**Hand-over after the visit to the housing contractor**

They build single houses and want a mobile robot that 3D-prints walls in ordinary concrete. It should drive itself from wall to wall and building to building. We would sell about ten a year.

**Work**
- From one stand: a straight wall 4.8 m long and 2.8 m high, at about 1 m³/h.
- Tool mounting to ISO 9409-1, 160 mm circle, M12, rated for 150 kg including the tool.
- Concrete with 8 mm grain comes from their own pump at 20 bar. The pump stalls at 40 bar. Its hose ends in a 50 mm mortar-coupling spigot, 63.5 mm across.
- The mix must stay workable in the hose and stiffen once laid.
- Whatever holds concrete must open for cleaning without spanners.

**Site**
- Passages 1.65 m wide, 80 mm sills, short 10 % ramps, 2.5 km/h.
- It must also shift sideways along a wall.
- Six hours' level driving without mains. For printing there is 400 V, three-phase, 32 A.
- The ground may fall 60 mm across the stand. Slabs take 1 MPa under any support.
- The site crane lifts 5 t, and sometimes only two slings pull.
- Dust, rain and splashed slurry: electrics to IP54.
- The operator walks beside it and needs an emergency stop on his person, as well as one on the machine.

**Service and price**
- They repair everything themselves. Every structural piece must be replaceable from our own drawings for fifteen years; catalogue units may be bought.
- Selling price about €480,000, so parts and labour near €260,000.

**Our means**
We are a small special-machinery builder with turning, welding, sheet-metal and milling shops. Within reach are foundries, forges, plastics moulders, gear cutters, tube benders, heat treaters, platers, electronics assemblers and the usual drive and hydraulics dealers.

The designer's answer:

The wall and the passage pull against each other. A gantry over a 4.8 m wall must be wider than the wall and has to be rigged at every stand, so it never drives through 1.65 m. I choose a six-axis arm on a narrow chassis. A complete bought arm would save work, but its castings could not be replaced from our drawings. I therefore draw the structure and buy the motors, reducers and controller.

I set the wall 2.6 m ahead of axis 1. Its ends then lie √(2.6² + 2.4²) = 3.54 m away. The lower arm is 1,280 mm long and the forearm 1,592 mm, and the nozzle stands 1,220 mm beyond the wrist. Floor level is the hard case, because the lower arm stops at 85° forward. There the reach is 0.32 + 1.28 + 0.94 + 1.22 = 3.76 m. At the wall's top the arm can straighten further.

**Narrow to drive, wide to print**

The arm stands at the front, with battery and cabinet behind it as counterweight. Stretched sideways with its load, I estimate 700 kg centred 2.2 m from axis 1. Four fixed jacks inside the body's width would leave a static tipping factor of about 2, before wind, hose pull or an emergency stop. Two front outriggers, which swing out by 132°, raise it to roughly 4.5. Their feet stand 2.84 m apart and the rear ones 1.24 m. They swing by hand, since two more drives would only cost money, and a sprung bolt locks each leg.

I allow 25 kN a foot, well over half the machine's weight. A 200 mm foot then presses with 0.8 MPa. At the hinge, 25 kN × 1.06 m over 158 mm between bush centres gives 168 kN, or 84 MPa on each 40 × 50 mm bronze bush. The welded leg, 180 mm high and 90 mm wide, bends with about 127 MPa at the hub. S355 bears that.

Hydraulic jacks need a power pack and creep. A Tr 30 × 6 screw holds by its own friction. With friction of 0.12 it asks 66 Nm at 25 kN, and the gear motor gives 70 Nm. Friction of 0.13 would use that up, so lifting at this load isn't shown: a loaded jack must be tried, and needs a higher gear ratio if it stalls. Each foot reaches 70 mm below the level stand. The front ones lift 130 mm, which leaves 107 mm under them on the road.

Tracks would scrub the slab and cannot go sideways. Four wheels that steer by ±90° can. Each tyre is centred under its steering axis, so turning on the spot takes about 0.7 × 10 kN × 0.07 m = 490 Nm. That lies above the drive's 340 Nm rating and below its 900 Nm peak, and is a short duty. A 10 % ramp asks 4.0 kN for the slope and about 1.6 kN for rolling. The hubs give 4 × 800 Nm / 0.277 m = 11.6 kN at peak, but only 4.3 kN continuously, so long ramps are out. Level driving needs 1.6 kN × 0.87 m/s, or 2.3 kW at 60 % efficiency. The 19 kWh battery lasts about eight hours.

The chassis is S355 plate, laser- or flame-cut and welded: a 20 mm main plate, 15 mm inner webs and a 45 mm arm seat, milled to 42 mm after welding. Hinge holes are reamed in line on the finished frame. Four M24 eyes of 4 t each sit on braced lugs. With 5 t on two slings at 30°, each carries 2.9 t.

**Holding the arm up**

Level and stretched, with 150 kg at the flange, the arm loads axis 2 with about 13 kNm by my mass estimate. The reducer is rated for 7 kNm. A larger one would make the arm heavier still, so three nested springs in a can pull on the lower arm. At 85° they give 43 kN × 0.224 m = 9.6 kNm. That leaves about 3.4 kNm for a drive of 6.4 kNm. Near 30° the springs help less, and about 6 kNm remains.

Axis 3 gets no such help. Forearm and wrist come to about 220 kg·m, and the load adds 150 × 1.94 = 291 kg·m, so it holds 5.0 kNm against exactly 5.0 kNm rated. A load centred beyond the flange exceeds that. With the 70 kg head alone it needs about 4 kNm. On axis 1, 5 kNm turns some 4,200 kg·m² with 1.2 rad/s², or 4 m/s² at the nozzle, ample for laying concrete at 0.22 m/s. The head loads axis 5 with about 70 × 9.81 × 0.95 = 650 Nm, against 1,200 Nm. Axis 4 has 1,180 Nm: its 520 Nm gearbox works through gears of 30 and 68 teeth. Axis 6 has 800 Nm and carries the head nearly in balance.

The arm's large pieces are sand castings, in ductile iron, with aluminium for the wrist fork and covers. Weldments would suit ten a year too, but each would gather many bosses and seats around a closed cable room. A casting brings these in one piece. It asks for 1.5° of draft and 3 mm of stock on milled faces. The outer skin is 2 mm sheet, laser-cut and bent. Moulded fairings would load ten machines a year with the cost of their moulds, and the price aim rules that out.

**Concrete that must not set too soon**

Accelerator added at the pump would set the hose at the first long stop. I inject it in the head, 195 mm above the outlet. Of the fourteen paddles on the mixer's shaft, the eight below the injectors mix it in. The dosing pump gives 30 bar against the concrete's 20. Between shaft and wall the way is 24 mm, three grains wide, and the nozzle is 40 mm. Between an injector's tip and the shaft only 11.5 mm remain. At 1 m³/h the concrete leaves the nozzle at 0.22 m/s.

A blocked nozzle brings 40 bar. On the 69 mm seat that is 15 kN. Bolts would hold it but need a spanner, so four 7 kN hook clamps take 3.7 kN each. Lever couplings join the inlet pipe. The nozzle's 88 mm seat bears 24 kN. Two M8 screws take 12 kN each, and have star grips pressed on their heads, which would otherwise need a key. Tightened by hand they are tight enough, because the nozzle's ring seals round the chamber and not under its end. Opened under pressure, clamps, couplings and grips would throw parts or concrete at the operator, so they need a lock that frees them only at zero pressure on both sides of any plug; how to relieve a plugged head has to be tested. All metal that the concrete touches is stainless steel.

**Cables, assembly and service**

At axes 1 and 4 and in the steering, cables pass where the joint only twists them: a tube of 100 mm bore through axis 1, a 100 mm bore through the forearm spindle and a 38 mm bore down each steering axis. Elsewhere most cross in loops. The concrete hose lies outside, over roof rollers to a coupling on the elbow's saddle. A second hose goes on to the head. It is still to be chosen, once its length and bends have been tried on the moving arm. The cabinet has sealed doors, filter fans and membrane cable entries.

The frame is welded, machined and painted first. Battery, jacks, outriggers and wheels follow, then the cabinet's equipment. The arm goes on from its base upward, then the head and the panels. A screw in the balancer's lid pushes the rod out while its eye is pinned. The battery comes out at the rear, once the tail frame and belly lid are off; the controller slides out through its door.

**Where it stands against the brief**

- Wall: met, with 3.76 m of reach for 3.54 m, and about 3.2 m of height at its ends.
- Output of 1 m³/h: missed until the second hose is chosen, and then to be tested. Workability in the hose: to be tested over a long stop, though no accelerator enters there. Stiffening after laying: to be tested.
- Tool mounting: met for the M12 holes on 160 mm and for the centring bore. The flange itself is bored to 116 mm, to pass the reducer's screws, whose heads span 108 mm. A ring pressed in after them narrows it to the standard 100 mm. Two pins locate the head. For a standard tool, which takes only one pin, the second must be driven out. The 150 kg: missed with the forearm level, because axis 3 has no margin even for a load centred at the flange. The 70 kg head is within its rating, at about 4 of 5 kNm, but the filled second hose has to be added to that sum. Axis 3 must take a 7 kNm reducer like axis 2's, and the elbow housing and the lower arm's end must grow to hold it. With at least 30 kg more there, axis 2 has to be worked out again, since near 30° about 6 of its 6.4 kNm are taken already.
- Grain: to be tested, because of the narrow gap at the injectors' tips; if stones jam there, the lances must be shortened. 20 and 40 bar: to be tested. The saddle's coupling and the pressure sensor are 50 bar units, since 40 bar ones would have no margin when the pump stalls. The spigot must be tried in the couplings supplied.
- Cleaning without spanners: met. The chamber and pipe open by levers, and the nozzle by its two star grips. Safe opening: missed without the lever lock. How it senses the pressure on both sides of a plug, and how it holds each lever and grip, has to be worked out.
- Passage: met at 1.48 m of 1.65 m over the lifting eyes, legs folded and wheels straight. Sideways travel needs more room.
- Sills: missed as a square step, and open over ramps until these are drawn. The feet clear 107 mm, but two wheels that climb 80 mm at once ask about 3.9 kNm, and the drives give 2.7 kNm at peak, so such a sill needs a ramp. A pair for each side, 0.8 m long at 10 % and rated for 2 t a wheel, is to come with the machine. Speed: met, 3.1 km/h for 2.5, at 1,500 rpm of the wheel motors. Sideways travel: met, with the wheels turned by 90°. Short ramps: met at peak torque, 5.6 of 11.6 kN.
- Six hours' driving: about eight worked out; to be tested.
- Uneven ground: met, 70 mm of foot travel for 60 mm. Slab pressure: met under the feet, 0.8 of 1 MPa; under the lugged tyres to be tested.
- Crane: met at an estimated 4.1 t of 5 t; to be weighed.
- Mains supply: met, about 17 kVA with the charger running, or 25 A of 32 A.
- IP54: to be tested. The braking resistors have closed, finned cases to IP65, since perforated cages would let the slurry in. Emergency stops: one is on the back panel, and one on the radio handset that the operator wears, which is bought as a set with its receiver; both to be tested.
- Own drawings: met for the structure.
- Price: not costed; parts and labour have to be added up against the €260,000 before release. Hand-swung legs and bent panels serve it.

Three weak spots stay open. The balancer springs reach about 750 MPa by estimate, and last only if shot-peened and preset, as they are specified. Their fatigue life still has to be worked out, and the springs and can enlarged if it falls short. The lock bolt's free fit lets a lifted front foot move ±4 mm; a tapered bolt must replace it if the foot also shifts under load. The forearm spindle, turned from hollow bar, is slow to make.

Four things are not yet in the model that follows: the lever lock, the larger axis 3 reducer with its castings, the second concrete hose, and the sill ramps. I will not release it without them.

design.py (build123d, millimetres) builds the pieces and their assembly, and ends with product, the parts list, where each made piece names the folder of its shop programs. Part 1 of 7:

FILE: design.py
"""Self-propelled concrete printer: a six-axis arm with a mixing head, on a chassis with four steered wheels and four jacks."""
import math
from bisect import bisect
from contextlib import contextmanager
from itertools import accumulate
from typing import NamedTuple

from build123d import *


# Axes of the arm. Axis 1 stands at x = y = 0, and the arm reaches toward -x.
SEAT_Z = 950
SHOULDER_X, SHOULDER_Z = -320, 780
LOWER_ARM = 1280
ELBOW_RISE = 200
FOREARM = 1592
FLANGE = 350
LEAN, DROOP, ROLL, BEND, TWIST = 39, 30.5, 20, 32, -17.5

# Screws: pitch, clearance hole, and (head diameter, head height, key) by standard.
# They are of class 10.9, at the reducers 12.9, and all that have no lock nut are set with thread locker.
PITCH = {3: 0.5, 4: 0.7, 5: 0.8, 6: 1, 8: 1.25, 10: 1.5, 12: 1.75, 16: 2, 19: 1, 20: 2.5, 24: 3}
CLEARANCE = {3: 3.4, 4: 4.5, 5: 5.5, 6: 6.6, 8: 9, 10: 11, 12: 13.5, 16: 17.5, 20: 22, 24: 26}
CAP, BUTTON, HEXAGON = "ISO4762", "ISO7380", "ISO4017"
SCREW_NAMES = {CAP: "Cap screw", BUTTON: "Button screw", HEXAGON: "Hexagon bolt"}
HEADS = {
    CAP: {3: (5.5, 3, 2.5), 4: (7, 4, 3), 5: (8.5, 5, 4), 6: (10, 6, 5), 8: (13, 8, 6), 10: (16, 10, 8), 12: (18, 12, 10), 16: (24, 16, 14)},
    BUTTON: {3: (5.7, 1.65, 2), 4: (7.6, 2.2, 2.5), 5: (9.5, 2.75, 3), 6: (10.5, 3.3, 4), 8: (14, 4.4, 5), 10: (17.5, 5.5, 6)},
    HEXAGON: {10: (16, 6.4, 0), 12: (18, 7.5, 0), 16: (24, 10, 0), 24: (36, 15, 0)},
}
CLINCH_HOLE, WASHER_T = 8.7, 1.6
RIVET_HOLE, RIVET_HEAD, RIVET_LENGTH, RIVET_THREAD = 9, 10, 11.2, 6.5
CIRCLIP_T, CIRCLIP_GROOVE, CIRCLIP_SLOT = 1.2, 19, 1.3  # DIN 471, 20
STOCK = 3  # machining stock on castings
BORING_STOCK = 0.3  # left a side in a seat that is bored after welding
DRAFT = 1.5
LEAD_IN = 0.8  # chamfer at the mouth of a seat
PILOT_PLAY = 0.06  # a spigot is this much under its bore
PRESS, RING_PRESS = 0.04, 0.02  # interference of a pressed bush, and of a bearing's ring (k5, N7)
CUTTER_R = 10  # corner that the end mill leaves

TOP, SIDE, FRONT = Plane.XY, Plane.XZ, Plane.YZ
UP, DOWN, AHEAD, ASTERN, LEFT, RIGHT = (0, 0, 1), (0, 0, -1), (-1, 0, 0), (1, 0, 0), (0, -1, 0), (0, 1, 0)

IRON, CAST_ALU, PLATE, MILD, SHEET = "ductile iron", "aluminium A356", "structural steel S355", "mild steel S235", "steel DC01"
ALU, ALU_SHEET, INOX, C45, ALLOY, BRONZE, ACETAL = "aluminium 6061-T6", "aluminium 5052-H32", "stainless steel 304", "steel C45", "alloy steel 42CrMo4", "phosphor bronze", "acetal (POM)"
ARM_WHITE, WHITE, CREAM, NAVY, SKY = "#cfd3d6 paint", "#e2e4ec paint", "#e6e3dc paint", "#27497f paint", "#5a9cf0 paint"
ORANGE, RED, BLACK, SILVER, BRIGHT = "#e05a22 paint", "#cf3540 paint", "#1c1d20 paint", "#b4b7ba paint", "bare steel"


class Bolts(NamedTuple):
    """A pattern of like screws: their heads bear on the plane, and their threads begin grip below it."""
    standard: str
    d: int
    length: int
    grip: float
    plane: Plane
    spots: list

    @property
    def places(self):
        return [self.plane.location * Pos(*spot) for spot in self.spots]

    def within(self, place):
        return self._replace(plane=Plane(place * self.plane.location))

    def sided(self, s):
        """The pattern of the left side for s = -1, its mirror image for s = 1."""
        return self if s < 0 else self._replace(plane=sided(self.plane, s), spots=[(x, -y) for x, y in self.spots])


class Cut(NamedTuple):
    """A milled face or seat with its floor on the plane: a diameter or (width, length), the metal's height above the floor, and the diameter that is open already."""
    plane: Plane
    size: object
    high: float
    open: float = 0
    seat: bool = False


def facing(origin, way, x=None):
    """The plane at origin that looks along way."""
    return Plane(origin, x_dir=x or ((0, 1, 0) if abs(way[0]) > 0.99 else (1, 0, 0)), z_dir=way)


def tapped(origin, way, d, length):
    """One tapped hole, with its mouth at origin."""
    return Bolts(CAP, d, length, 0, Plane(origin, z_dir=way), [(0, 0)])


def sided(plane, s):
    flip = lambda v: (v.X, -s * v.Y, v.Z)
    return Plane(flip(plane.origin), x_dir=flip(plane.x_dir), z_dir=flip(plane.z_dir))


def polar(radius, angle, about=(0, 0)):
    return about[0] + radius * math.cos(math.radians(angle)), about[1] + radius * math.sin(math.radians(angle))


def circle_of(d, count, start=0):
    return [polar(d / 2, start + 360 * k / count) for k in range(count)]


def grid_of(xs, ys):
    return [(x, y) for x in xs for y in ys]


def square_of(x, y):
    return grid_of((-x, x), (-y, y))


def oblong(x0, x1, y0, y1, r=0):
    return [(x0, y0, r), (x1, y0, r), (x1, y1, r), (x0, y1, r)]


def symmetric(half):
    """An outline from its half at y > 0."""
    return [*half, *[(p[0], -p[1], *p[2:]) for p in half[::-1] if p[1]]]


class Motor(NamedTuple):
    sold_as: str
    side: int
    length: int
    pilot: int
    circle: int
    screw: int
    flange: int
    shaft: int
    reach: int
    kg: int
    socket: int


class Reducer(NamedTuple):
    """z = 0 is the back of the case's flange, and the output looks along +z."""
    flange: int
    thick: int
    body: int
    back: int
    front: int
    hub: int
    face: int
    bore: int
    case_bolts: Bolts
    hub_bolts: Bolts


class Pin(NamedTuple):
    """A pin that slides into reamed holes, and is kept by three screws through its head."""
    d: float
    length: float
    head: int
    circle: int

    def bolts(self, seat=TOP):
        return Bolts(BUTTON, 6, 16, PIN_HEAD_T, seat.offset(PIN_HEAD_T), circle_of(self.circle, 3, 180))


PIN_HEAD_T, PIN_PLAY, END_WASHER_T = 6, 0.05, 3
GEAR_SCREW_Z, PULLEY_SCREW_Z = -25, 18

# Motors and reducers
MAIN_MOTOR = Motor("AC servo motor 400 V 4.5 kW, 27 Nm, 80 Nm peak, 4500 rpm, with resolver and 24 V spring brake", 176, 235, 110, 200, 12, 16, 32, 55, 26, 193)
WRIST_MOTOR = Motor("AC servo motor 400 V 2.5 kW, 12 Nm, 30 Nm peak, 4500 rpm, with resolver and 24 V spring brake", 130, 185, 95, 145, 8, 12, 24, 50, 11, 105)  # motor 6 is plugged in through the wrist's trunnion
REDUCER_1 = Reducer(520, 30, 440, 35, 70, 380, 80, 124, Bolts(CAP, 16, 55, 30, TOP.offset(30), circle_of(482, 12, 10)), Bolts(CAP, 16, 50, 25, TOP.offset(105), circle_of(320, 12)))
REDUCER_2 = Reducer(390, 25, 320, 55, 45, 280, 55, 50, Bolts(CAP, 12, 45, 25, TOP.offset(25), circle_of(356, 12, 15)), Bolts(CAP, 16, 50, 25, TOP.offset(80), circle_of(200, 15)))
REDUCER_3 = Reducer(324, 25, 260, 36, 45, 224, 55, 50, Bolts(CAP, 12, 45, 25, TOP.offset(25), circle_of(294, 12, 15)), Bolts(CAP, 16, 50, 25, TOP.offset(80), circle_of(150, 12)))
WRIST_REDUCER = Reducer(208, 15, 170, 25, 30, 130, 40, 38, Bolts(CAP, 8, 30, 15, TOP.offset(15), circle_of(190, 10)), Bolts(CAP, 10, 30, 15, TOP.offset(55), circle_of(92, 6, 30)))
MOTOR_ADAPTER = 45  # the axis 6 reducer carries its motor this far behind the flange
INPUT_SEAL_D, INPUT_SEAL_T, BORE_CAP_T = 65, 7, 10  # on axes 2 and 3 a lip seal runs on the input gear's shank; there and on axis 6 a cap shuts the output's bore
RATIOS = {1: 210, 2: 267, 3: 236, 4: 59, 5: 121, 6: 81}
INPUT_GEARS = {1: (48, 84, MAIN_MOTOR), 2: (48, 250, MAIN_MOTOR), 3: (48, 110, MAIN_MOTOR), 4: (38, 44, WRIST_MOTOR), 6: (36, 62, WRIST_MOTOR)}  # diameter, length and motor

# Base
BASE_HALF, BASE_FOOT, BASE_TOP = 360, 36, 230
BASE_CONE = [(0, 0), (318, 0), (316, BASE_FOOT), (296, 52, 20), (232, 215, 20), (214, BASE_TOP + STOCK), (0, BASE_TOP + STOCK)]
BASE_ROOM = [(0, -10), (290, -10), (272, 50, 30), (212, 197, 18), (68, 197), (66, 240), (0, 240)]
BASE_BOLTS = Bolts(HEXAGON, 24, 70, 33, TOP.offset(33), [*square_of(320, 240), *square_of(240, 320)])
STOP_HORN_ANGLE, STOP_HORN_TOP = 13.5, 340  # the stop pin meets it 2 degrees past each end of axis 1
GUIDE_SLEEVES, SLEEVE_D = [(285, 285), (-285, -285)], 25

# Turning frame
SEAT_1 = facing((0, 0, 305), DOWN)
SEAT_2 = facing((SHOULDER_X, 50, SHOULDER_Z), RIGHT)
CENTRE_GEAR_D, CENTRE_PINION_D = 400, 50  # pitch circles of the first stage
MOTOR_1 = facing((*polar((CENTRE_GEAR_D + CENTRE_PINION_D) / 2, -53), 460), UP, ASTERN)
MOTOR_2 = facing((SHOULDER_X, -200, SHOULDER_Z), LEFT)
DRUM = [(0, 305 - STOCK), (266, 305 - STOCK), (265, 358, 5), (250, 366, 5), (248, 420, 16), (0, 420)]
# The drum is the oil bath of axis 1: the cables pass it in a tube that stands in the reducer and runs in a seal in the drum's roof
DRUM_ROOF, CENTRE_TUBE_D, CENTRE_TUBE_BORE, CENTRE_TUBE_TOP, CENTRE_SEAT_D, CENTRE_FOOT, CENTRE_SEAL_T = 396, 110, 100, 422, 130, 30, 12
DRUM_ROOM = [(0, 290), (216, 290), (216, DRUM_ROOF, 14), (0, DRUM_ROOF)]
OIL_PORTS = [tapped((MOTOR_1.origin.X, -266, 425), LEFT, 12, 12), tapped((0, -264.5, 348), LEFT, 12, 12)]  # filler and drain
CHEEK = [(SHOULDER_X, SHOULDER_Z, 205), (-338, 590, 95), (-160, 432, 58), (-24, 432, 56), (-50, 640, 75), (-112, 800, 60)]
CHEEK_ROOM = [(SHOULDER_X, SHOULDER_Z, 180), (-338, 590, 70), (-165, 465, 40), (-32, 465, 38), (-50, 640, 50), (-112, 800, 36)]
CRADLE, CRADLE_Z = [(40, 0, 150), (346, -91, 36), (346, 361, 36), (150, 361, 36), (20, 170, 70)], (378, 416)
# A rib under each ear runs to the drum, 10 over the stop horn, and a haunch ties the near ear to the seat of motor 1
CRADLE_RIBS, CRADLE_RIB_Z = ([(190, -105, 20), (320, -86, 28), (320, -60, 28), (215, -10, 30)], [(60, 190, 40), (190, 135, 40), (310, 335, 45), (165, 335, 45)]), 350
EAR_HAUNCH = [(165, -85, 30), (205, -112, 30), (228, -92, 30), (205, -70, 28)]
PIVOT_X, PIVOT_Y, PIVOT_Z = 365, 135, 675  # the balancer's trunnions
EAR_R, EAR_GAP, EAR_T = 56, 198, 32  # the can has 8 a side between the cast faces, and is placed by the pins from the milled ones
EAR_FEET, EAR_FILLET = [(212, 340), (140, 340)], 20
EAR_FACES = [facing((PIVOT_X, PIVOT_Y + s * (EAR_GAP + EAR_T), PIVOT_Z), (0, s, 0), UP) for s in (-1, 1)]
PANEL_SEAT = facing((-197, -200, 565), LEFT)
PANEL_GASKET_T, PANEL_GAP, POCKET_DEEP, POCKET_WALL = 2, 1.6, 42, 10  # the board lies in a closed pocket, under a gasket squeezed by a fifth
PANEL_BACK = PANEL_SEAT.offset(PANEL_GAP)
PANEL_BOLTS = Bolts(BUTTON, 5, 12, 3 + PANEL_GAP, PANEL_BACK.offset(3), square_of(82, 58))
POCKET_ENTRIES, POCKET_ENTRY_D, BRAKE_CABLE = [(52, -6), (-28, -32)], 18, 10  # supply and brake lines
CHEEK_BOSSES = [MOTOR_2.from_local_coords((*polar(148, angle), -5)) for angle in (88, 140, 268)] + [Vector(x, -195, 450) for x in (-70, 0)]
KEY_SWITCH = tapped(CHEEK_BOSSES[2], LEFT, 19, 14)
# The stop pin stands with its full section in the frame. The drive's peak torque bends it with 400 MPa; in a crash it yields and is replaced.
STOP_PIN_AT, STOP_PIN_D, STOP_PIN_LENGTH, STOP_PIN_SHANK, STOP_BOSS_D = (-292, -70), 40, 95, 75, 76
STOP_PIN_SEAT = facing((*STOP_PIN_AT, 405), DOWN)
BRACKET = [(-85, 890, 6), (-10, 890, 6), (35, 810, 6), (0, 730, 6), (-85, 730, 6)]
BRACKET_BOLTS = Bolts(BUTTON, 6, 12, 3, facing((0, 43, 0), RIGHT), [(-68, -750), (-68, -800)])

# Brake release board
BOARD_SIZE, BOARD_T, BOARD_GAP = (136, 92), 1.6, 10
BOARD_HOLES, BOARD_HOLE, BRAKE_LAMP = square_of(60, 38), 3.2, (-30, -18)
BRAKE_BUTTONS = [(-42, 26), (-20, 26), (2, 26), (24, 10), (24, -8), (24, -26)]
BUTTON_HIGH = 13  # the stems end 0.2 under their boots
PANEL_OUTLINE, BUTTON_HOLE, LAMP_HOLE = oblong(-93, 93, -69, 69, 12), 13, 18

# Lower arm: rows along the link, front to rear, inside to outside
LINK_PLANE = Plane((0, 0, 0), x_dir=UP, z_dir=RIGHT)
LINK_ROWS = [(x, y0, y1, 175, z1, (3.5, 6), 270) for x, y0, y1, z1 in [(-200, -205, 195, 385), (110, -250, 160, 390), (260, -266, 88, 390), (420, -252, 86, 385), (790, -208, 122, 370), (1020, -178, 144, 360), (1180, -166, 158, 355), (LOWER_ARM + 162, -162, 162, 355)]]
LINK_ENDS, LINK_WALL = dict(start=(200, "z"), end=(162, "z")), 14
SHOULDER_HUB, ELBOW_HUB = facing((0, 100, 0), LEFT), facing((0, 170, LOWER_ARM), LEFT)
CRANK, PIN_D = polar(230, -9), 40  # the balancer's pin
CRANK_PIN, TRUNNION_PIN = Pin(PIN_D, 182, 68, 55), Pin(PIN_D, EAR_T + 32.7, 92, 70)
LINK_WINDOW, LINK_LUGS = (-72, 513), [(-185, 235), (0, 262), (0, LOWER_ARM - 200)]
LINK_LUG_D, LINK_LUG_Y = 40, 165
LINK_BOSSES, LINK_BOSS_D, LINK_BOSS_Y = [polar(100, angle, LINK_WINDOW) for angle in (40, 130, 220, 310)], 32, 168

# Balancer, along z from its trunnions
CAN_REAR, CAN_FLOOR, CAN_NOSE = -215, 300, 365
CAN = [(0, CAN_REAR - STOCK), (186, CAN_REAR - STOCK), (186, CAN_REAR + 27, 4), (169, CAN_REAR + 37, 8), (169, 318, 36), (70, 322, 20), (46, CAN_NOSE + STOCK), (0, CAN_NOSE + STOCK)]
CAN_ROOM = [(0, CAN_REAR - 15), (155, CAN_REAR - 15), (155, CAN_FLOOR, 4), (21, CAN_FLOOR), (21, 380), (0, 380)]
CAN_LID = [(0, 24), (130, 22, 30), (150, 14, 10), (185, 14, 3), (186, -STOCK), (150, -STOCK), (125, 8, 20), (0, 10)]
LID_SEAT, LID_VENT = facing((0, 0, CAN_REAR), DOWN), 7
HOSE_RING, HOSE_RING_RISE = tapped((0, -177, -100), LEFT, 6, 9), 28  # on the can's upper rib
LID_BOLTS = Bolts(CAP, 10, 30, 12, TOP.offset(12), circle_of(342, 10))
PRESS_PORT = tapped((0, 0, 23.5), UP, 24, 12)  # a screw in it pushes the rod out, to pin or free the eye
PISTON_T, PISTON_RECESS, ROD_LENGTH, EYE_REACH, TRUNNION_FACE = 20, 15, 565, 75, 190
# The springs pull with 13 kN when the lower arm is upright, give 3.5 kNm at 35 degrees, and 43 kN, or 9.7 kNm, at 85 degrees.
# They are shot-peened and preset after tempering
SPRINGS, SPRING_FREE = {"outer": (28, 302, 5.4), "inner": (23, 238, 7), "core": (18, 184, 9.4)}, 600  # wire, outside diameter, active coils
CRANK_AT = polar(230, -9 - LEAN, (SHOULDER_X, SHOULDER_Z))
BALANCER_LENGTH = math.dist(CRANK_AT, (PIVOT_X, PIVOT_Z))
PISTON_Z = BALANCER_LENGTH - EYE_REACH - ROD_LENGTH - PISTON_RECESS
PISTON_BOLT = Bolts(HEXAGON, 24, 60, PISTON_T, facing((0, 0, -PISTON_T), DOWN), [(0, 0)])

# Elbow housing, about the forearm's axis
SEAT_3 = facing((0, 120, -ELBOW_RISE), RIGHT)
MOTOR_3 = facing((0, 20, -ELBOW_RISE), LEFT, AHEAD)
BARREL_FRONT, CASE_FRONT, CASE_REAR = -310, 140, 215
BARREL = [(0, BARREL_FRONT - STOCK), (120, BARREL_FRONT - STOCK), (120, -262, 6), (116, -250, 6), (119, -110), (119, 150), (0, 150)]
BARREL_ROOM = [(0, -330), (88, -330), (88, -258), (98, -245), (98, -180), (95, -160), (95, 112), (86, 124), (86, 170), (0, 170)]
ELBOW_BOSS = [(0, STOCK), (165, STOCK), (163, -60, 30), (126, -100 - STOCK), (0, -100 - STOCK)]
ELBOW_ROOM = [(0, 10), (126, 10), (126, -44, 10), (112, -62, 10), (51, -64), (51, -104), (0, -104)]
MODULE, GEAR_TEETH, PINION_TEETH, BACKLASH = 4, 68, 30, 0.02
# The gearbox stands on four bosses, and its pilot sits in an eccentric ring
# With the four screws eased, a 4 mm bar between the bosses turns the ring by its holes, until the mesh has 0.04 of play: 1 minute of arc at the joint.
ECCENTRIC_D, ECCENTRIC_BORE, ECCENTRIC_T, ECCENTRICITY, ECCENTRIC_GAP = 110, 96, 14, 0.2, 8
ECCENTRIC_HOLES, ECCENTRIC_HOLE = 12, 4.2
PINION_ANGLE = 190
PINION_AT = polar(MODULE * (GEAR_TEETH + PINION_TEETH) / 2, PINION_ANGLE)
GEAR_CASE = [(0, 0, 165), (*PINION_AT, 92)]
GEAR_ROOM = [(0, 0, 145), (*PINION_AT, 72)]
CASE_BOLTS = Bolts(CAP, 8, 35, 20, FRONT.offset(CASE_REAR + 20), [*[polar(155, PINION_ANGLE + a) for a in (70, 125, 180, 235, 290)], *[polar(82, PINION_ANGLE + a, PINION_AT) for a in (-55, 55)]])
GEARHEAD_SEAT, GEARHEAD_D, GEARHEAD_LENGTH, GEARHEAD_FACE = facing((CASE_FRONT - ECCENTRIC_GAP, *PINION_AT), AHEAD, DOWN), 148, 76, 15  # its output flange lies behind the seat
GEARHEAD_TURN = 180 - PINION_ANGLE  # a side of its flange looks at the barrel
GEARHEAD_BOLTS = Bolts(CAP, 10, 30, 15, TOP.offset(15), circle_of(180, 4, 45 + GEARHEAD_TURN))
GEARHEAD_BOSSES = [Plane(GEARHEAD_SEAT.location * Pos(*spot)) for spot in GEARHEAD_BOLTS.spots]
ECCENTRIC_SEAT = facing((CASE_FRONT, *polar(ECCENTRICITY, PINION_ANGLE - 90, PINION_AT)), AHEAD, (0, *polar(1, PINION_ANGLE + 90)))  # in the middle of its range
ELBOW_BRACKET_BOLTS = Bolts(BUTTON, 6, 12, 3, facing((-172, -107, 76), LEFT), [(-30, 0), (30, 0)])
FUNNEL_SEAT = FRONT.offset(245)
FUNNEL = [(42, -60), (49, -60), (49, 0), (84, 0), (84, 10), (62, 10), (52, 55), (52, 66), (46, 66), (42, 60)]
FUNNEL_BOLTS = Bolts(CAP, 6, 25, 10 + WASHER_T, TOP.offset(10 + WASHER_T), circle_of(146, 3, 90))
SADDLE_HALF, SADDLE_T, SADDLE_RIB = 50, 4, 20
SADDLE_BOLTS = [Bolts(BUTTON, 10, 20, SADDLE_T, facing((0, s * (SADDLE_HALF + SADDLE_T), 136), (0, s, 0)), [(-150, 0), (35, 0)]) for s in (-1, 1)]

# Forearm
SPINDLE_FRONT, SPINDLE_REAR, TUBE_END = -337, 194, -1100
SPINDLE = [(50, SPINDLE_FRONT - 4), (69.97, SPINDLE_FRONT - 4), (69.97, SPINDLE_FRONT), (112, SPINDLE_FRONT), (112, -312), (80, -312), (80, -295), (75 + RING_PRESS / 2, -295), (75 + RING_PRESS / 2, -270), (73, -266), (73, 131), (70 + RING_PRESS / 2, 131), (70 + RING_PRESS / 2, 158), (69.97, 159), (69.97, SPINDLE_REAR), (50, SPINDLE_REAR)]
GEAR_FACE, PINION_BORE, PINION_WIDTH = (174, 210), 32, 40
PINION_HUB, PINION_HUB_D = 25, 82
PINION_LENGTH = PINION_WIDTH + PINION_HUB
# The spindle's rear shoulder stands 3 clear of its bearing. The gear's hub pushes that inner ring forward through the shim, which is peeled to give the pair 0.03 of preload.
SHIM_T = 2
GEAR_HUB = 158 + SHIM_T
GEAR_BLANK = [(70, GEAR_HUB + 1), (71, GEAR_HUB), (78, GEAR_HUB), (78, GEAR_FACE[0]), (140, GEAR_FACE[0]), (140, GEAR_FACE[1]), (50.5, GEAR_FACE[1]), (50.5, SPINDLE_REAR), (70, SPINDLE_REAR)]
PINION_BLANK = [(16, 1), (17, 0), (64, 0), (64, PINION_WIDTH), (PINION_HUB_D / 2, PINION_WIDTH, 2), (PINION_HUB_D / 2, PINION_LENGTH), (17, PINION_LENGTH), (16, PINION_LENGTH - 1)]
# At the joint's peak torque the teeth push with 18 kN, and tilt the gearbox's main bearings with 1400 Nm.
PINION_BOLTS = Bolts(CAP, 10, 80, PINION_LENGTH, facing((0, 0, 0), DOWN), circle_of(62, 8))  # they hold 2000 Nm by friction
PINION_SEAT = Pos(0, 0, -GEARHEAD_FACE - PINION_LENGTH)
GEAR_BOLTS = Bolts(CAP, 8, 30, 16, TOP.offset(210), circle_of(120, 16))  # they hold 3100 Nm by friction
ROOT_BOLTS = Bolts(CAP, 12, 40, 20, facing((0, 0, SPINDLE_FRONT - 20), DOWN), circle_of(198, 8, 22.5))
WRIST_BOLTS = Bolts(CAP, 12, 40, 20, FRONT.offset(TUBE_END + 20), circle_of(186, 8))
FOREARM_DOWELS = [facing((SPINDLE_FRONT, 0, 99), ASTERN, UP), facing((TUBE_END, *polar(93, 67.5)), AHEAD)]  # a diamond pin clocks the tube on its spigot, and a dowel the wrist
TUBE = [(66, SPINDLE_FRONT + STOCK), (112, SPINDLE_FRONT + STOCK), (112, SPINDLE_FRONT - 20, 3), (86, SPINDLE_FRONT - 20, 3), (86, -600), (80, TUBE_END + 20, 3), (107, TUBE_END + 20, 3), (107, TUBE_END - STOCK), (66, TUBE_END - STOCK), (68, TUBE_END + 40), (74, -600), (74, -380)]
TUBE_WINDOW = [(-395, 0, 44), (-520, 0, 44)]
HOLDER_SEATS = {"forearm": facing((-1000, -98, -28), LEFT), "wrist": facing((70, -175, -28), LEFT, (5, 0, 2))}
HOLDER_BOLTS, HOLDER_RISE, CONDUIT = Bolts(CAP, 8, 20, 8, TOP.offset(8), [(-42, 0), (42, 0)]), 62, 70

# Wrist, about the point where axes 4, 5 and 6 meet
WRIST_ROOT, WRIST_SIDE, FORK_GAP = FOREARM + TUBE_END, 135, 107
WRIST_ROWS = [(x, -y, y, -z, z, n, 0) for x, y, z, n in [(-136, 152, 136, 6), (60, 152, 136, 6), (250, 152, 126, 5.5), (400, 152, 120, 5), (462, 134, 113, 3), (WRIST_ROOT + STOCK, 108, 108, 2)]]
FORK_RELIEF = 108  # the throat's lips are set down, so that the conduit guide clears them at both ends of axis 5
FORK = symmetric([(-200, 170), (350, 170), (255, FORK_RELIEF, 30), (190, FORK_RELIEF, 10), (150, 38, 40)])
MOTOR_5_X = 296
SEAT_5 = facing((0, WRIST_SIDE, 0), LEFT)
MOTOR_5 = facing((MOTOR_5_X, WRIST_SIDE, 0), LEFT)
CASE_5_BOLTS = Bolts(CAP, 8, 30, 15, facing((0, 0, 0), DOWN), circle_of(190, 10))
HUB_5_BOLTS = Bolts(CAP, 10, 70, 54, facing((0, 0, -14), DOWN), circle_of(92, 12))
MOTOR_PLATE_BOLTS = Bolts(CAP, 8, 20, 8, facing((MOTOR_5_X, WRIST_SIDE + 8, 0), RIGHT), square_of(94, 20))
BELT_COVER, BELT_COVER_HIGH = [(0, 0, 122), (335, 0, 102)], 70
CABLE_COVER, CABLE_COVER_HIGH = [(0, 0, 106), (362, 0, 84)], 40
COVER_RIM, COVER_SPOT_D, COVER_SPOT_DEEP = 10, 11, 1.5  # the rim under a screw's head, and its spot face
BELT_COVER_BOLTS = Bolts(CAP, 6, 20, COVER_RIM, TOP.offset(COVER_RIM), [polar(114, 145), polar(114, 215), *symmetric([(10, 113.5), (190, 102.5), (375, 85)])])
CABLE_COVER_BOLTS = Bolts(CAP, 6, 20, COVER_RIM, TOP.offset(COVER_RIM), [(-98, 0), *symmetric([(-20, 96), (50, 95), (120, 90.5), (188, 86.5), (255, 82.5), (320, 78.5), (385, 72.5)])])
BELT_SEAT, CABLE_SEAT = facing((0, WRIST_SIDE, 0), RIGHT), facing((0, -WRIST_SIDE, 0), LEFT)
PULLEY_D, PULLEY_Y, BELT_SETTING = 70, 165, 2  # HTD 8M, 28 teeth
SEAT_6 = facing((-150, 0, 0), AHEAD)
MOTOR_6 = facing((-150 + MOTOR_ADAPTER, 0, 0), ASTERN, LEFT)
TILT_REAR, TILT_SIDE = 74, 100
TILT = [(0, -150 - STOCK), (105, -150 - STOCK), (105, -118, 5), (99, -104, 10), (99, TILT_REAR + STOCK), (0, TILT_REAR + STOCK)]
TILT_CAP = [(0, 16), (74, 16), (78, 0), (99, 0), (99, 6), (85, 6), (80, 21, 5), (0, 21)]
TILT_CAP_BOLTS = Bolts(BUTTON, 5, 16, 6, TOP.offset(6), circle_of(185, 4, 45))
TRUNNION_SEAT = facing((0, -95, 0), LEFT)
TRUNNION = [(25, 0), (49.97, 0), (49.97, 24), (50 + RING_PRESS / 2, 25), (50 + RING_PRESS / 2, 40), (54, 40), (54, 45), (25, 45)]
TRUNNION_BOLTS = Bolts(CAP, 8, 60, 45, TOP.offset(45), circle_of(78, 4, 45))
# Tool flange, along z from the reducer's output. It has the holes of ISO 9409-1-160-6-M12;
# its own bore is wider, to pass the reducer's screws, and a ring then narrows it to the standard's. A dowel and a diamond pin locate the head
SPOOL = [(18, 15), (18, 0), (65, 0), (65, -5), (100, -5), (100, 30), (68, 30), (68, 135), (100, 135), (100, 160), (58, 160), (58, 15)]
SPOOL_SEAT = SEAT_6.offset(WRIST_REDUCER.face)
TOOL_BORE, TOOL_RING_D, TOOL_RING_T = 100, 116, 12  # an inside puller draws the ring out again
TOOL_BOLTS = Bolts(CAP, 12, 35, 16, facing((-FLANGE - 16, 0, 0), AHEAD), circle_of(160, 6))
DOWEL_D, DOWEL_LENGTH, TOOL_DOWEL_ANGLE = 10, 30, 30
TOOL_DOWELS = circle_of(160, 2, TOOL_DOWEL_ANGLE)
# A diamond pin's lands stand across the line to the dowel or spigot that centres the joint; along that line its hole may be 0.11 off either way.
DIAMOND_D, DIAMOND_LAND, DIAMOND_WIDTH, DIAMOND_HEAD = 9.95, 2, 7, 12

# Seats for the calibration pins. The two across a joint lie in one plane at its zero; that finds the motor's turn, and the resolver the rest.
SYNC_SEATS = {link: [tapped(origin, way, 6, 7) for origin, way in seats] for link, seats in {
    "base": [((*polar(296, STOP_HORN_ANGLE), STOP_HORN_TOP), UP)],
    "frame": [((*polar(265, STOP_HORN_ANGLE), 348), (*polar(1, STOP_HORN_ANGLE), 0)), ((SHOULDER_X, 15, SHOULDER_Z + 204), UP)],
    "lower arm": [((x, LINK_LUG_Y, z), LEFT) for x, z in LINK_LUGS],
    "elbow": [((0, 105, -ELBOW_RISE - 164), DOWN), ((BARREL_FRONT + 20, 0, -120), DOWN)],
    "forearm": [((SPINDLE_FRONT - 10, 0, -112), DOWN)],
    "fork": [((310, 0, 124), UP)],
    "tilt": [((-130, 0, 105), UP)],
    "flange": [((-205, 0, 100), UP)],
}.items()}

# Hose saddle, in the elbow housing's frame
SADDLE_CENTRE, SADDLE_FLOOR, SADDLE_RIM, SADDLE_TIP = (250, -80), 310, 395, -625
# The cheeks reach below the floor, and so carry the hose past the notches for its clamps.
SADDLE_LIP, SADDLE_FRONT_WEB, SADDLE_REAR_WEB, SADDLE_WEB_END, SADDLE_CORNER_R = 8, 24, 40, 12, 8  # depth at the ends and at both roots, angle where the rear web runs out, inside corners
HOSE_CLAMPS, HOSE_Z = (-272, 139), 292
HOSE_CLAMP_BOLTS = Bolts(BUTTON, 6, 12, SADDLE_T, facing((0, 0, -SADDLE_T), DOWN), [(0, -25), (0, 25)])

# Frame
PLATE_Z, PLATE_TOP = 735, 755
AXLES, HALF_TRACK, AXLE_Z = (-475, 1470), 570, 300
INNER_WEB, OUTER_WEB = 375, 545  # their inner faces
MAIN_PLATE = symmetric([(-740, 612), (-664, 688), (200, 688), (200, 555), (1190, 555), (1250, 688), (1840, 688), (1840, 430, 15), (1960, 430, 15), (1960, 688), (1975, 688), (2150, 513)])
PLATE_WINDOWS = [(-640, -440), (480, 1220), (1400, 2000)]
SEAT_HALF, SEAT_T, DUCT_Z = 400, 42, 835
SEAT_FACE = Cut(TOP, (2 * SEAT_HALF + 30, 2 * BASE_HALF + 16), STOCK)  # milled flat to 0.2 after welding
DECK_BEAMS, DECK_Z = (-733, -430, 430, 700), 1060
TUBE_SIDE, TUBE_WALL, TUBE_R = 40, 3, 5
BULKHEADS = (-713, -SEAT_HALF, SEAT_HALF - 15, 1300, 2076)
LIFT_SEATS = [facing((-702, -650, 865), (-1, -1, 0), UP), facing((2080, -583, 860), (1, -1, 0), UP)]
# A brace ties each lifting lug to the inner web, in line with the first or last bulkhead. With the machine on two slings at 30 degrees, brace and welds bear about 100 MPa.
LIFT_LUG_T, BRACE_T, BRACE_HIGH = 25, 15, 120
BRACES = {"Front": (LIFT_SEATS[0], BULKHEADS[0] + BRACE_T / 2), "Rear": (LIFT_SEATS[1], BULKHEADS[-1] + BRACE_T / 2)}

# Outriggers, along x from their hinges
LEG_HINGE, LEG_REACH, LEG_SWING = 630, 1060, 48
HINGE_RIB_T, HINGE_LUG_HALF = 25, 200  # the lug overhangs its ribs by a weld's land
LEG_HALF, LEG_T, LEG_SIDE_T, LEG_BEND, LEG_HUB_D = 45, 8, 10, 20, 90
LEG_HUB_BORE, LEG_BUSH_D, LEG_PIN = 44, 50, Pin(40, 249, 76, 60)  # 25 kN on the foot bend the hardened pin with 520 MPa
LEG_HUB = PLATE_TOP + 0.05, SEAT_Z + 13  # it rests on the main plate, and has 1 of play under the lug
LEG_BUSH_SEATS = [Cut(facing((0, 0, z), way), LEG_BUSH_D, 50, LEG_HUB_BORE, True) for z, way in ((LEG_HUB[1] - 50, UP), (LEG_HUB[0] + 50, DOWN))]  # bored in line on the welded leg
LEG_ROOT = math.sqrt((LEG_HUB_D / 2) ** 2 - (LEG_HALF - LEG_SIDE_T) ** 2)  # where the box meets the hub
LEG_TOP, LEG_BOTTOM = (310, 945, 43, 720), (250, 773, 39, 750)  # start of the bend, upper face, slope, sloping length
LOCK_REACH, LOCK_ANGLE, LOCK_D, LOCK_SPIGOT, LOCK_Z, LOCK_STROKE = 140, 20, 30, 42, 945, 20  # 7.5 kN sideways on the foot bend the bolt with 250 MPa
LOCK_HOLE, LEG_OVERSWING = 31, 2  # the bolt drops freely into the ear, before the leg meets its stop
LOCK_BOLTS = Bolts(CAP, 10, 30, 15, TOP.offset(15), square_of(28, 28))
# The leg's cables cross the hinge beside the hub, from low glands on the junction box to high ones on the leg's terminal box.
# Their length is the same at each angle; with the leg folded they lie as an upright half circle in the gap between leg and frame.
LEG_CABLE_HOLE, LEG_CABLE_HOLE_D, BOX_DEEP, GLAND_LENGTH = (100, 884), 36, 22, 6
LEG_CABLES = {14: (45, 24, 8), 8: (23, 0, 20)}  # by diameter: its gland below the middle of the one box and above that of the other, and the loop's crown along the leg
LEG_BOX, LEG_TERMINAL = (46, 64), (27, 46)  # half length and half height
LEG_TERMINAL_SEAT = facing((LEG_CABLE_HOLE[0], -LEG_HALF, LEG_CABLE_HOLE[1]), LEFT)
LEG_TERMINAL_BOLTS = Bolts(BUTTON, 6, 30, BOX_DEEP, TOP.offset(BOX_DEEP), [(0, -37), (0, 37)])
CHEEK_PLATE = [(1030, 502, 15), (862, 502, 120), (768, 537, 200), (648, 634, 8), (540, 515, 8), (836, 250, 60), (1030, 250, 15)]
CHEEK_WINDOWS = [[(968, 432, 12), (870, 440, 12), (846, 300, 12), (968, 304, 12)], [(812, 464, 12), (648, 566, 14), (620, 522, 14), (776, 394, 12)]]
BEAM_SPOTS, BAR_SPOTS = [(640, 602), (578, 536), (836, 432), (812, 392), (796, 352)], [(1000, z) for z in (300, 350, 400, 450)]
CHEEK_BOLTS = Bolts(BUTTON, 10, 20, 10, SIDE.offset(LEG_HALF + 10), BEAM_SPOTS)
BAR_BOLTS = Bolts(BUTTON, 10, 25, 10, SIDE.offset(LEG_HALF + 10), BAR_SPOTS)
LEG_BOX_SEAT, BUFFER_SEAT = facing((186, -555, 845), LEFT), facing((290, -555, 860), LEFT)
LEG_BOX_BOLTS = Bolts(BUTTON, 6, 30, 22, TOP.offset(22), [(-36, -52), (36, 52)])
LEG_SWITCH_SEAT, LEG_SWITCH_BOLTS = facing((250, -LEG_HALF, 860), LEFT), Bolts(BUTTON, 6, 30, 22, TOP.offset(22), [(0, -30), (0, 30)])
HANDLE_BOLTS = Bolts(BUTTON, 6, 12, 5, TOP.offset(5), [(-88, 0), (88, 0)])

# Jacks, upward from the body's lower end: (height of that end, length of the body, lift of the foot)
JACKS, JACK_PUSH = {"Front": (224, 336, 130), "Rear": (328, 450, 230)}, 70
JACK_SIDE, JACK_WALL, JACK_R, JACK_BAR_T = 90, 6, 9, 30
JACK_STOCK_WALL = 8  # the bore is broached to size when the bar or plate is welded on, and the cap follows
JACK_ROD, ROD_BORE, FOOT_HIGH, JACK_JOURNAL, JACK_CAP_D = 55, 39, 90, 60, 48
RAM_BOLT = Bolts(BUTTON, 10, 20, END_WASHER_T, TOP.offset(JACK_JOURNAL + END_WASHER_T), [(0, 0)])  # the lifted ram hangs on it
GUIDE_BORE, WIPER_SEAT = Cut(TOP, JACK_ROD, 45, seat=True), Cut(facing((0, 0, 5), DOWN), 63, 5, JACK_ROD, True)
JACK_FACE, JACK_COVER_T, GREASE_HOLE_D = FRONT.offset(JACK_SIDE / 2), 3, 25
REAR_JACK_X, REAR_JACK_Y, JACK_MOTOR = 1900, 620, -130
GUIDE_BOLTS = [Bolts(BUTTON, 8, 16, JACK_WALL, facing((0, s * JACK_SIDE / 2, 12), (0, s, 0)), [(-28, 0), (28, 0)]) for s in (-1, 1)]
JACK_DRIVE_BOLTS = Bolts(CAP, 8, 110, 96, TOP.offset(96), square_of(30, 30))
HANGER = [(1820, PLATE_Z), (2060, PLATE_Z), (1980, 455, 10), (1820, 455, 10)]
HANGER_BOLTS = Bolts(CAP, 10, 30, 15, facing((REAR_JACK_X, JACK_SIDE / 2 - REAR_JACK_Y, 590), LEFT), grid_of((-61, 61), (-100, 0, 100)))

# Wheel modules, with the outer side toward -y
TYRE = [(153, -88), (166, -88), (200, -102, 60), (264, -98, 26), (277, 0, 300), (264, 98, 26), (200, 102, 60), (166, 88), (153, 88), (153, 72), (238, 76, 30), (238, -76, 30), (153, -72)]
TYRE_LUGS, SPOKES = 20, 7
RIM = [(153, -88), (163, -88), (163, -94), (150, -94), (146, -80), (146, 80), (150, 94), (163, 94), (163, 88), (153, 88)]
CARRIER_Z, CARRIER_Y, CARRIER_T, CARRIER_PILOT = 708, 120, 25, 50
# The wheel motor's cables come down the steering axis, where they only twist, and go on through the carrier's leg
STEERING_BORE, STEERING_TOP, STEERING_MOTOR_Y, STEERING_SOCKET = 38, 835, -66, (66, -62, 925)
WHEEL_CABLES, WHEEL_SOCKET = {20: -5, 8: 10}, (215, 110)  # diameter and place beside the axis; along and above the axle
CARRIER_GROMMET, CARRIER_GROMMET_D = facing((0, CARRIER_Y + CARRIER_T, 618 - AXLE_Z), RIGHT), 40
STEERING_BOLTS = Bolts(CAP, 10, 30, 15, TOP.offset(PLATE_TOP + 15), circle_of(206, 6))
CARRIER_BOLTS = Bolts(CAP, 12, 70, 50, facing((0, 0, CARRIER_Z - 50), DOWN), circle_of(110, 6))
CARRIER_SEAT = Cut(TOP.offset(CARRIER_Z - 50.5), CARRIER_PILOT, 50.5, 25, True)
WHEEL_PLANE = facing((0, 0, 0), RIGHT)
HUB_BOLTS = Bolts(CAP, 12, 35, 15, WHEEL_PLANE.offset(CARRIER_Y + CARRIER_T + 15), circle_of(204, 6))
WHEEL_FACE, WHEEL_DISC_T, WHEEL_BORE = -30, 8, 94
WHEEL_BOLTS = Bolts(HEXAGON, 16, 30, WHEEL_DISC_T, facing((0, WHEEL_FACE - WHEEL_DISC_T, 0), LEFT), circle_of(140, 5, 14))  # wheel fitting 5 x 140 x 94
TRIM_BOLTS = Bolts(CAP, 8, 40, 28, facing((0, WHEEL_FACE - 38, 0), LEFT), circle_of(56, 4, 45))

# Belly
BELLY_FRONT, BELLY_REAR, BELLY_HALF, BELLY_Z, BELLY_T, BELLY_R = -135, 1125, 555, 262, 3, 6
BELLY_BOLTS = Bolts(BUTTON, 6, 12, BELLY_T, SIDE.offset(BELLY_HALF), [(1100, 300), (1100, 590)])
BATTERY = (90, 870, 310, 330)  # front, rear, half width, height
# Bearers welded to the floor and both walls carry the battery, and it slides out over them. Standing, they bear 30 MPa and sag 0.3
BEARERS, BEARER_T, BEARER_HIGH = (130, 480, 830, 1060), 25, 40
BATTERY_Z = BELLY_Z + BELLY_T + BEARER_HIGH
BATTERY_BOLTS = Bolts(HEXAGON, 10, 60, BATTERY_Z - BELLY_Z, facing((0, 0, BELLY_Z), DOWN), grid_of(BEARERS[:3], (-270, 270)))
RESISTOR, RESISTOR_SEATS = (600, 134, 130), [facing((BELLY_FRONT, 0, z), AHEAD) for z in (402, 608)]  # length, height, depth
RESISTOR_BOLTS = Bolts(BUTTON, 6, 12, 3, TOP.offset(3), [(-328, 0), (328, 0)])

# Guard frame and rail under the tail
TAIL_X, TAIL_Z, TAIL_HALF, TAIL_WIDE, KEEL_Y, TAIL_POST_Y, TAIL_FOOT_T = 1932, 276, 500, 120, 200, 350, 6
KEEL_SEATS = [facing((BELLY_REAR, s * KEEL_Y, TAIL_Z), ASTERN, UP) for s in (-1, 1)]
TAIL_POST_SEATS = [facing((TAIL_X, s * TAIL_POST_Y, PLATE_Z), DOWN, AHEAD) for s in (-1, 1)]
TAIL_BOLTS = Bolts(CAP, 6, 16, TAIL_FOOT_T, TOP.offset(TAIL_FOOT_T), [(42, 0), (74, 0)])
KEEL_BOLTS, TAIL_POST_BOLTS = ([TAIL_BOLTS.within(seat.location) for seat in seats] for seats in (KEEL_SEATS, TAIL_POST_SEATS))
REAR_RAIL, REAR_RAIL_HALF, REAR_RAIL_D, REAR_RAIL_WALL, RAIL_HANGER_T = (2128, 655), 470, 30, 3, 10

# Body panels, as seen on the left side
HALF_WIDTH, SKIN_T, PANEL_R, BEVEL, LEDGE = 700, 2, 8, 51.5, 104
DECK_SLOPE, PILLAR_SLOPE, ROOF_SLOPE = 10, 60, 10.5
KNEE, NOSE_CORNER, REAR_CORNER, SILL_Z = (546, 1308), -675, 1980, 720  # the knee: where deck, pillar and seam meet
NOSE_TOP = (NOSE_CORNER, KNEE[1] + (NOSE_CORNER - KNEE[0]) * math.tan(math.radians(DECK_SLOPE)))
BROW = polar(800, PILLAR_SLOPE, KNEE)
RIDGE = (1454, BROW[1])
TAIL = (REAR_CORNER, RIDGE[1] - (REAR_CORNER - RIDGE[0]) * math.tan(math.radians(ROOF_SLOPE)))
SEAM_FOOT = (KNEE[0] + KNEE[1] - SILL_Z, SILL_Z)
FRONT_PANEL = [(NOSE_CORNER, 784), (-625, 784), (-255, 963), (379, 963), (771, SILL_Z), (SEAM_FOOT[0] - 4, SILL_Z), polar(-3.5, DECK_SLOPE, KNEE), NOSE_TOP]
REAR_PANEL = [SEAM_FOOT, (1281, SILL_Z), (REAR_CORNER, 961), TAIL, RIDGE, BROW, KNEE]
SKIN = SIDE.offset(HALF_WIDTH - SKIN_T)
DOORWAY, FLAPWAY, DOOR_GAP = (935, 1925, 1022, 1820), (992, 1670, 1876, 1986), 5
WINDOW = [(612, 1312, 12), (838, 1700, 12), (838, 1090, 25)]
SEAM_BOLTS = Bolts(BUTTON, 6, 10, SKIN_T, SIDE.offset(HALF_WIDTH), [polar(s, -45, (KNEE[0] - 30, KNEE[1])) for s in (210, 460, 730)])
POST_BOLTS = Bolts(BUTTON, 6, 16, SKIN_T, SIDE.offset(HALF_WIDTH), [*grid_of((900, 1958), (1128, 1718)), *grid_of((1040, 1432, 1825), (1846,))])
SEAM_T, PANE_T = 6, 6
WINDOW_BOLTS = Bolts(BUTTON, 6, 20, SKIN_T + PANE_T, SIDE.offset(HALF_WIDTH), [(598, 1314), (826, 1706), (854, 1400), (828, 1082)])
SKIRT = [(-664, PLATE_Z), (-262, PLATE_Z), (-262, 965), (-664, 800)]
SKIRT_BOLTS = Bolts(BUTTON, 6, 12, SKIN_T, SIDE.offset(690), [(-625, 745), (-330, 745)])
NOSE_X, NOSE_HALF, WELL_HALF, DECK_END = -755, 618, 548, 725
NOSE_BOLTS = Bolts(BUTTON, 6, 16, SKIN_T, facing((NOSE_X, 0, DECK_Z - 20), AHEAD), [(y, 0) for y in (-520, 0, 520)])
DECK_BOLTS = Bolts(BUTTON, 6, 16, SKIN_T, TOP.offset(DECK_Z + SKIN_T), grid_of(DECK_BEAMS[1:], (-480, -60)))
LOCKER = [(BELLY_FRONT, 402), (626, 402), (260, PLATE_TOP, 60), (-150, PLATE_TOP, 30), (-205, 690), (BELLY_FRONT, 600, 120)]
DOOR_STAY_X, HATCH_STAY_X = 1600, 130  # wire stays stop the leaves short of their hinges' stops
LOCKER_HINGE, LOCKER_LATCH = -84, facing((322, -HALF_WIDTH, 540), LEFT, (25, 0, 26))

# Cabinet frame and equipment
POSTS, POST_Y, POST_LENGTH = (900, 1958), HALF_WIDTH - SKIN_T - TUBE_SIDE / 2, 836
RAIL_Z = SEAT_Z + TUBE_SIDE + POST_LENGTH
WALL_X = POSTS[0] - TUBE_SIDE / 2 - SKIN_T

WALL_BOLTS = Bolts(BUTTON, 6, 16, SKIN_T, facing((WALL_X, 0, RAIL_Z + 20), AHEAD), [(y, 0) for y in (-450, 0, 450)])
FAN_SEATS = [facing((WALL_X + SKIN_T, y, 1690), ASTERN) for y in (-230, 230, 0)]
FAN_BOLTS = Bolts(BUTTON, 5, 12, SKIN_T, facing((0, 0, -SKIN_T), DOWN), square_of(88, 88))
NICHE_HALF, NICHE_Z, NICHE_DEEP = 330, (1100, 1470), 40
MOUNTING_Y, MOUNTING_T, FLOOR_T = -120, 6, 5
FLOOR_Z = SEAT_Z + FLOOR_T
FLOOR_HALF, WING_Z = 452, SEAT_Z + TUBE_SIDE + 2
CABINET_MIDDLE = Pos(sum(POSTS) / 2, 0, 0)
WING_HALF = (POSTS[1] - POSTS[0] - TUBE_SIDE) / 2
WING_BOLTS = [Bolts(BUTTON, 6, 16, SKIN_T, facing((s * (WING_HALF - SKIN_T), 640, SEAT_Z + 20), (-s, 0, 0)), [(0, 0)]) for s in (-1, 1)]
CABLE_WAYS = {  # plane, length, width and corner, thickness of the plate
    "Drive cable grommet": (facing((1410, -245, FLOOR_Z), UP), (880, 190, 30), FLOOR_T),
    "Arm cable grommet": (facing((1430, -65, FLOOR_Z), UP), (660, 74, 30), FLOOR_T),
    "Pump well grommet": (facing((1780, 58, FLOOR_Z), UP), (170, 50, 20), FLOOR_T),
    "Plate grommet": (facing((1470, MOUNTING_Y, 1445), LEFT), (760, 68, 20), MOUNTING_T),
}
CABLE_SEALS = ("Drive cable grommet", "Arm cable grommet")
FLOOR_WAYS = (*CABLE_SEALS, "Pump well grommet")
CONTROLLER = (985, 1605, -20, 450, 700)
PLINTH_HIGH, PLINTH_T, PLINTHS = 100, 25, (1165, 1555)  # on them the controller stands above the doorway's seal: its door opens, and it slides out upright
CONTROLLER_Z = FLOOR_Z + PLINTH_HIGH
CONTROLLER_BOLTS = Bolts(HEXAGON, 10, 120, CONTROLLER_Z - SEAT_Z, facing((0, 150, SEAT_Z), DOWN), grid_of(PLINTHS, (-120, 120)))  # behind the belly, where a driver reaches them from the ground
PUMP_SEAT, PUMP_BOLTS = facing((1780, 285, FLOOR_Z), UP), Bolts(CAP, 6, 20, 8, TOP.offset(8), square_of(95, 130))
PUMP_PORTS = {"water in": (22, -40), "water out": (-14, -40), "signal": (4, -72)}  # on the block with flush valve and flow meter
# The pump stands in a welded well with a lid. Its hoses come from below, through the well's drain, so none lies in the electric bay.
PUMP_WELL, PUMP_WELL_SEAT = (135, 214, 300), Pos(1780, 234, FLOOR_Z)  # half length, half width, height
PUMP_LID_BOLTS = Bolts(BUTTON, 6, 12, SKIN_T, TOP.offset(PUMP_WELL[2] + SKIN_T), [(PUMP_WELL[0] + 16, y) for y in (-160, 160)])
EQUIPMENT = {  # width, height and depth; places on the mounting plate; what it is sold as; finish; grams
    "Chassis drive": ((110, 280, 200), [(x, 1220) for x in (1030, 1160, 1290, 1420)], "three-axis servo drive 48 V, 120 A peak, with safe torque off and brake outputs", "dark grey plastic", 5500),
    "Fuse block": ((90, 200, 160), [(1532, 1180)], "covered busbar 48 V with fuses, 4 x 125 A, 80 A and 16 A", "black plastic", 1400),
    "Battery charger": ((260, 280, 130), [(1720, 1220)], "battery charger 400 V to 48 V, 3 kW", "aluminium", 9000),
    "Safety PLC": ((260, 125, 120), [(1110, 1620)], "safety PLC 24 V with network switch and two-axis inclinometer", "grey plastic", 2200),
    "Power supply": ((110, 125, 130), [(1330, 1620)], "power supply 48 V to 24 V, 20 A", "aluminium", 1500),
    "Mixer drive": ((80, 200, 170), [(1470, 1620)], "two-axis servo drive 400 V, 6 A, with safe torque off", "dark grey plastic", 2400),
    "Radio receiver": ((70, 125, 110), [(1565, 1620)], "safety radio set: receiver 24 V with two-channel emergency stop and socket for an outside antenna, and the operator's handset with emergency stop, belt and charger", "grey plastic", 600),
    "Mains contactor": ((200, 125, 120), [(1720, 1620)], "switchgear 400 V 32 A with residual current device, three circuit breakers, two safety contactors and earth bar", "light grey plastic", 2600),
}

# Roof fixtures
GUARD_Y, GUARD_T, GUARD_RAIL, GUARD_D, GUARD_WALL = 600, 4, (748, 2108), 50, 3
GUIDE_Y, GUIDE_GAP, GUIDE_T, GUIDE_Z, GUIDE_BAR_D = -402, 86, 5, 1996, 20
ROLLER_D, ROLLER_PLAY, ROOF_PAD_T = 48, 0.3, 10
GUIDE_PLATE = [(2096, GUIDE_Z), (2390, GUIDE_Z, 25), (2447, 2133, 25), (2420, 2229, 25), (2019, 2368, 10), (1997, 2177, 10), (2091, 2133, 20)]
GUIDE_ROLLERS, STAND_ROLLER = [(2063, 2325), (2191, 2139), (2400, 2205), (2412, 2133)], (1850, 2152)

# Print head, in the frame of axis 6
HEAD_HALF, HEAD_FRAME_T = 102, 6  # inner face and thickness of the side frames
HEAD_ROOT = 100  # half height of the back plate; the side frames are welded to all of it
NOZZLE_X, PIPE_X, HEAD_NOSE = -1220, -1400, -1287
HEAD_FRONT_COVER = [(HEAD_NOSE, 45, 3), (-1157, 150, 3), (-867, 133, 3), (-1032, -138, 3), (-1140, -138, 3), (HEAD_NOSE, -48, 3)]
HEAD_REAR_COVER = [(-865, 133, 3), (-500, 111, 3), (-380, 45, 3), (-380, -45, 3), (-562, -138, 3), (-1030, -138, 3)]
HEAD_FRAME = [(HEAD_NOSE, 45), (-1157, 150), (-500, 111), (-FLANGE, HEAD_ROOT), (-FLANGE, -HEAD_ROOT), (-562, -138), (-1140, -138), (HEAD_NOSE, -48)]
HEAD_WINDOW = [(-1120, 112, 20), (-560, 82, 20), (-560, -108, 20), (-1120, -108, 20)]
HEAD_SIDE = SIDE.offset(HEAD_HALF + HEAD_FRAME_T + 2)
FRONT_COVER_BOLTS = Bolts(BUTTON, 5, 8, 2, HEAD_SIDE, [(-1275, 0), (-1152, 138), (-886, 122), (-1042, -126), (-1134, -126)])
REAR_COVER_BOLTS = Bolts(BUTTON, 5, 8, 2, HEAD_SIDE, [(-852, 120), (-504, 99), (-394, 0), (-590, -126), (-1006, -126)])
KNOB_AT, LASER_X = (-1168, 72), -800
HEAD_FLOOR, MIXER_DECK = -136, -70  # undersides
HEAD_ROOF, HEAD_ROOF_T = facing((-1155, 0, 148), (39, 0, 657), (657, 0, -39)), 3  # its upper face
# The conduit is clamped on the tool flange and ends in an elbow on the roof, so axis 6 only draws on the loop under the wrist.
ENTRY_SEAT, ENTRY_R, ENTRY_BORE, ENTRY_SOCKET = Plane(HEAD_ROOF.location * Pos(325, 35)), 60, 62, 40
ENTRY_BOLTS = Bolts(BUTTON, 6, 16, 6, TOP.offset(6), square_of(50, 43))
HOSE_OUTLET = facing((0, ENTRY_R - 20, ENTRY_R), (2, -1, 0), UP)  # the hoses leave the elbow here
CABLE_WAYS["Head roof grommet"] = Plane(HEAD_ROOF.location * Pos(455, 25)), (70, 60, 15), HEAD_ROOF_T
JAW_X, JAW_Z, JAW_HALF, CONDUIT_GUIDE_Z = -272.5, 103, (49, 20), 143  # the conduit's middle, where it lies on the flange's waist
JAW_BOLTS = Bolts(BUTTON, 6, 16, 3, facing((JAW_X, 0, CONDUIT_GUIDE_Z + 3), UP), square_of(34, 11))
NOZZLE_AXIS = facing((NOZZLE_X, 0, 0), UP)
# From the chamber up: a mechanical seal that bears the pressure, a room full of grease, a lip seal, a room with a leak hole, and then the bearings
SEAL_FACE, SEAL_SEAT_T, BARRIER_SEAL_Z = -182, 8, -157
O_RINGS, CORD, SEAL_GAP, SEAL_WIDTH = {"Chamber O-ring": 64, "Nozzle O-ring": 83}, 3, 2.35, 4  # squeezed by a fifth
MIXER_SHAFT, CHAMBER_BORE, CHAMBER_SEAT, CHAMBER_D, CHAMBER_TOP = 20, 68, 69, 88, -170
SPIGOT_R, RING_GROOVE_R, RING_GROOVE_Z = (CHAMBER_SEAT - PILOT_PLAY) / 2, CHAMBER_SEAT / 2 - SEAL_GAP, -175  # the ring's groove is closed on both sides
RING_GROOVE = [(SPIGOT_R, RING_GROOVE_Z), (RING_GROOVE_R, RING_GROOVE_Z), (RING_GROOVE_R, RING_GROOVE_Z - SEAL_WIDTH), (SPIGOT_R, RING_GROOVE_Z - SEAL_WIDTH)]
CARTRIDGE = [(21, MIXER_DECK), (60, MIXER_DECK), (60, -82), (44, -82), (44, CHAMBER_TOP), (SPIGOT_R, CHAMBER_TOP), (SPIGOT_R, SEAL_FACE), (17.5, SEAL_FACE), (17.5, SEAL_FACE + SEAL_SEAT_T), (13, SEAL_FACE + SEAL_SEAT_T), (13, BARRIER_SEAL_Z), (15, BARRIER_SEAL_Z), (15, -140), (21, -140)]
GREASE_PORT, LEAK_HOLE_D, LEAK_HOLE_Z = tapped((-44, 0, -163), AHEAD, 6, 5.5), 7, -145
# The paddles stand in pairs, pitched to drive the concrete on. The way past them is three times the largest grain, of 8.
# Their tips scrape the wall at 1, too close for a stone to wedge. The motor's peak torque on one tip bends it with 155 MPa.
PADDLE_R, PADDLE_WIDTH, PADDLE_T, PADDLE_PITCH, PADDLE_STEP, SHAFT_END = CHAMBER_BORE / 2 - 1, 16, 6, 45, 20, -444
PADDLE_PLANE = TOP.rotated((-PADDLE_PITCH, 0, 0))
CIRCLIP_GROOVES = (-82 - CIRCLIP_SLOT, -70)  # on both sides of the upper bearing
CHAMBER = [(d / 2, z) for d, z in (
    (CHAMBER_BORE, -186), (CHAMBER_SEAT, -184), (CHAMBER_SEAT, CHAMBER_TOP - 2.5), (CHAMBER_SEAT + 2, CHAMBER_TOP),
    (CHAMBER_D, CHAMBER_TOP), (CHAMBER_D, -196), (80, -196), (80, -208), (CHAMBER_D, -208),
    (CHAMBER_D, SEAL_WIDTH - 425), (CHAMBER_D - 2 * SEAL_GAP, SEAL_WIDTH - 425), (CHAMBER_D - 2 * SEAL_GAP, -425), (CHAMBER_BORE, -425))]
NOZZLE_SOCKET = Cut(TOP.offset(-425), CHAMBER_D + 0.1, 20, CHAMBER_SEAT, True)  # bored when the lugs are welded on
NOZZLE = [(NOZZLE_SOCKET.size / 2 - BORING_STOCK, -405), (50, -405), (50, -448), (31, -545), (20, -545), (20, -535), (CHAMBER_SEAT / 2, -445), (CHAMBER_SEAT / 2, -425), (NOZZLE_SOCKET.size / 2 - BORING_STOCK, -425)]
CARTRIDGE_BOLTS = Bolts(CAP, 6, 35, 24, facing((0, 0, -82), DOWN), circle_of(104, 4, 45))
INJECTOR_Z, LUG_Z, LANCE_ROOM = -350, -405, 23  # a stone passes between a lance and the paddles next to it
PADDLES = (-235, -305, INJECTOR_Z + LANCE_ROOM, *[INJECTOR_Z - LANCE_ROOM - PADDLE_STEP * k for k in range(4)])
# Ports M12 x 1.5 (ISO 9974-1), each with a flat face for a bonded seal. The injectors' lances end in the middle of the stream, between two pairs of paddles.
PORT_D, PORT_PITCH, PORT_THREAD, PORT_FACE, PORT_FACE_D, PORT_SEAL_T, LANCE_D, LANCE = 12, 1.5, 11, 42, 26, 1.5, 6, 22
PORTS = [facing((s * PORT_FACE, 0, INJECTOR_Z), (s, 0, 0), UP) for s in (-1, 1)]
PORT_CUTS = [Cut(port, PORT_FACE_D, CHAMBER_D / 2 - PORT_FACE) for port in PORTS]
# With the nozzle blocked, the concrete pump stalls at 40 bar. That pushes the chamber off with 15 kN, or 3.7 kN on each clamp.
LATCH_ANGLE, LATCH_FACE = 62, 42
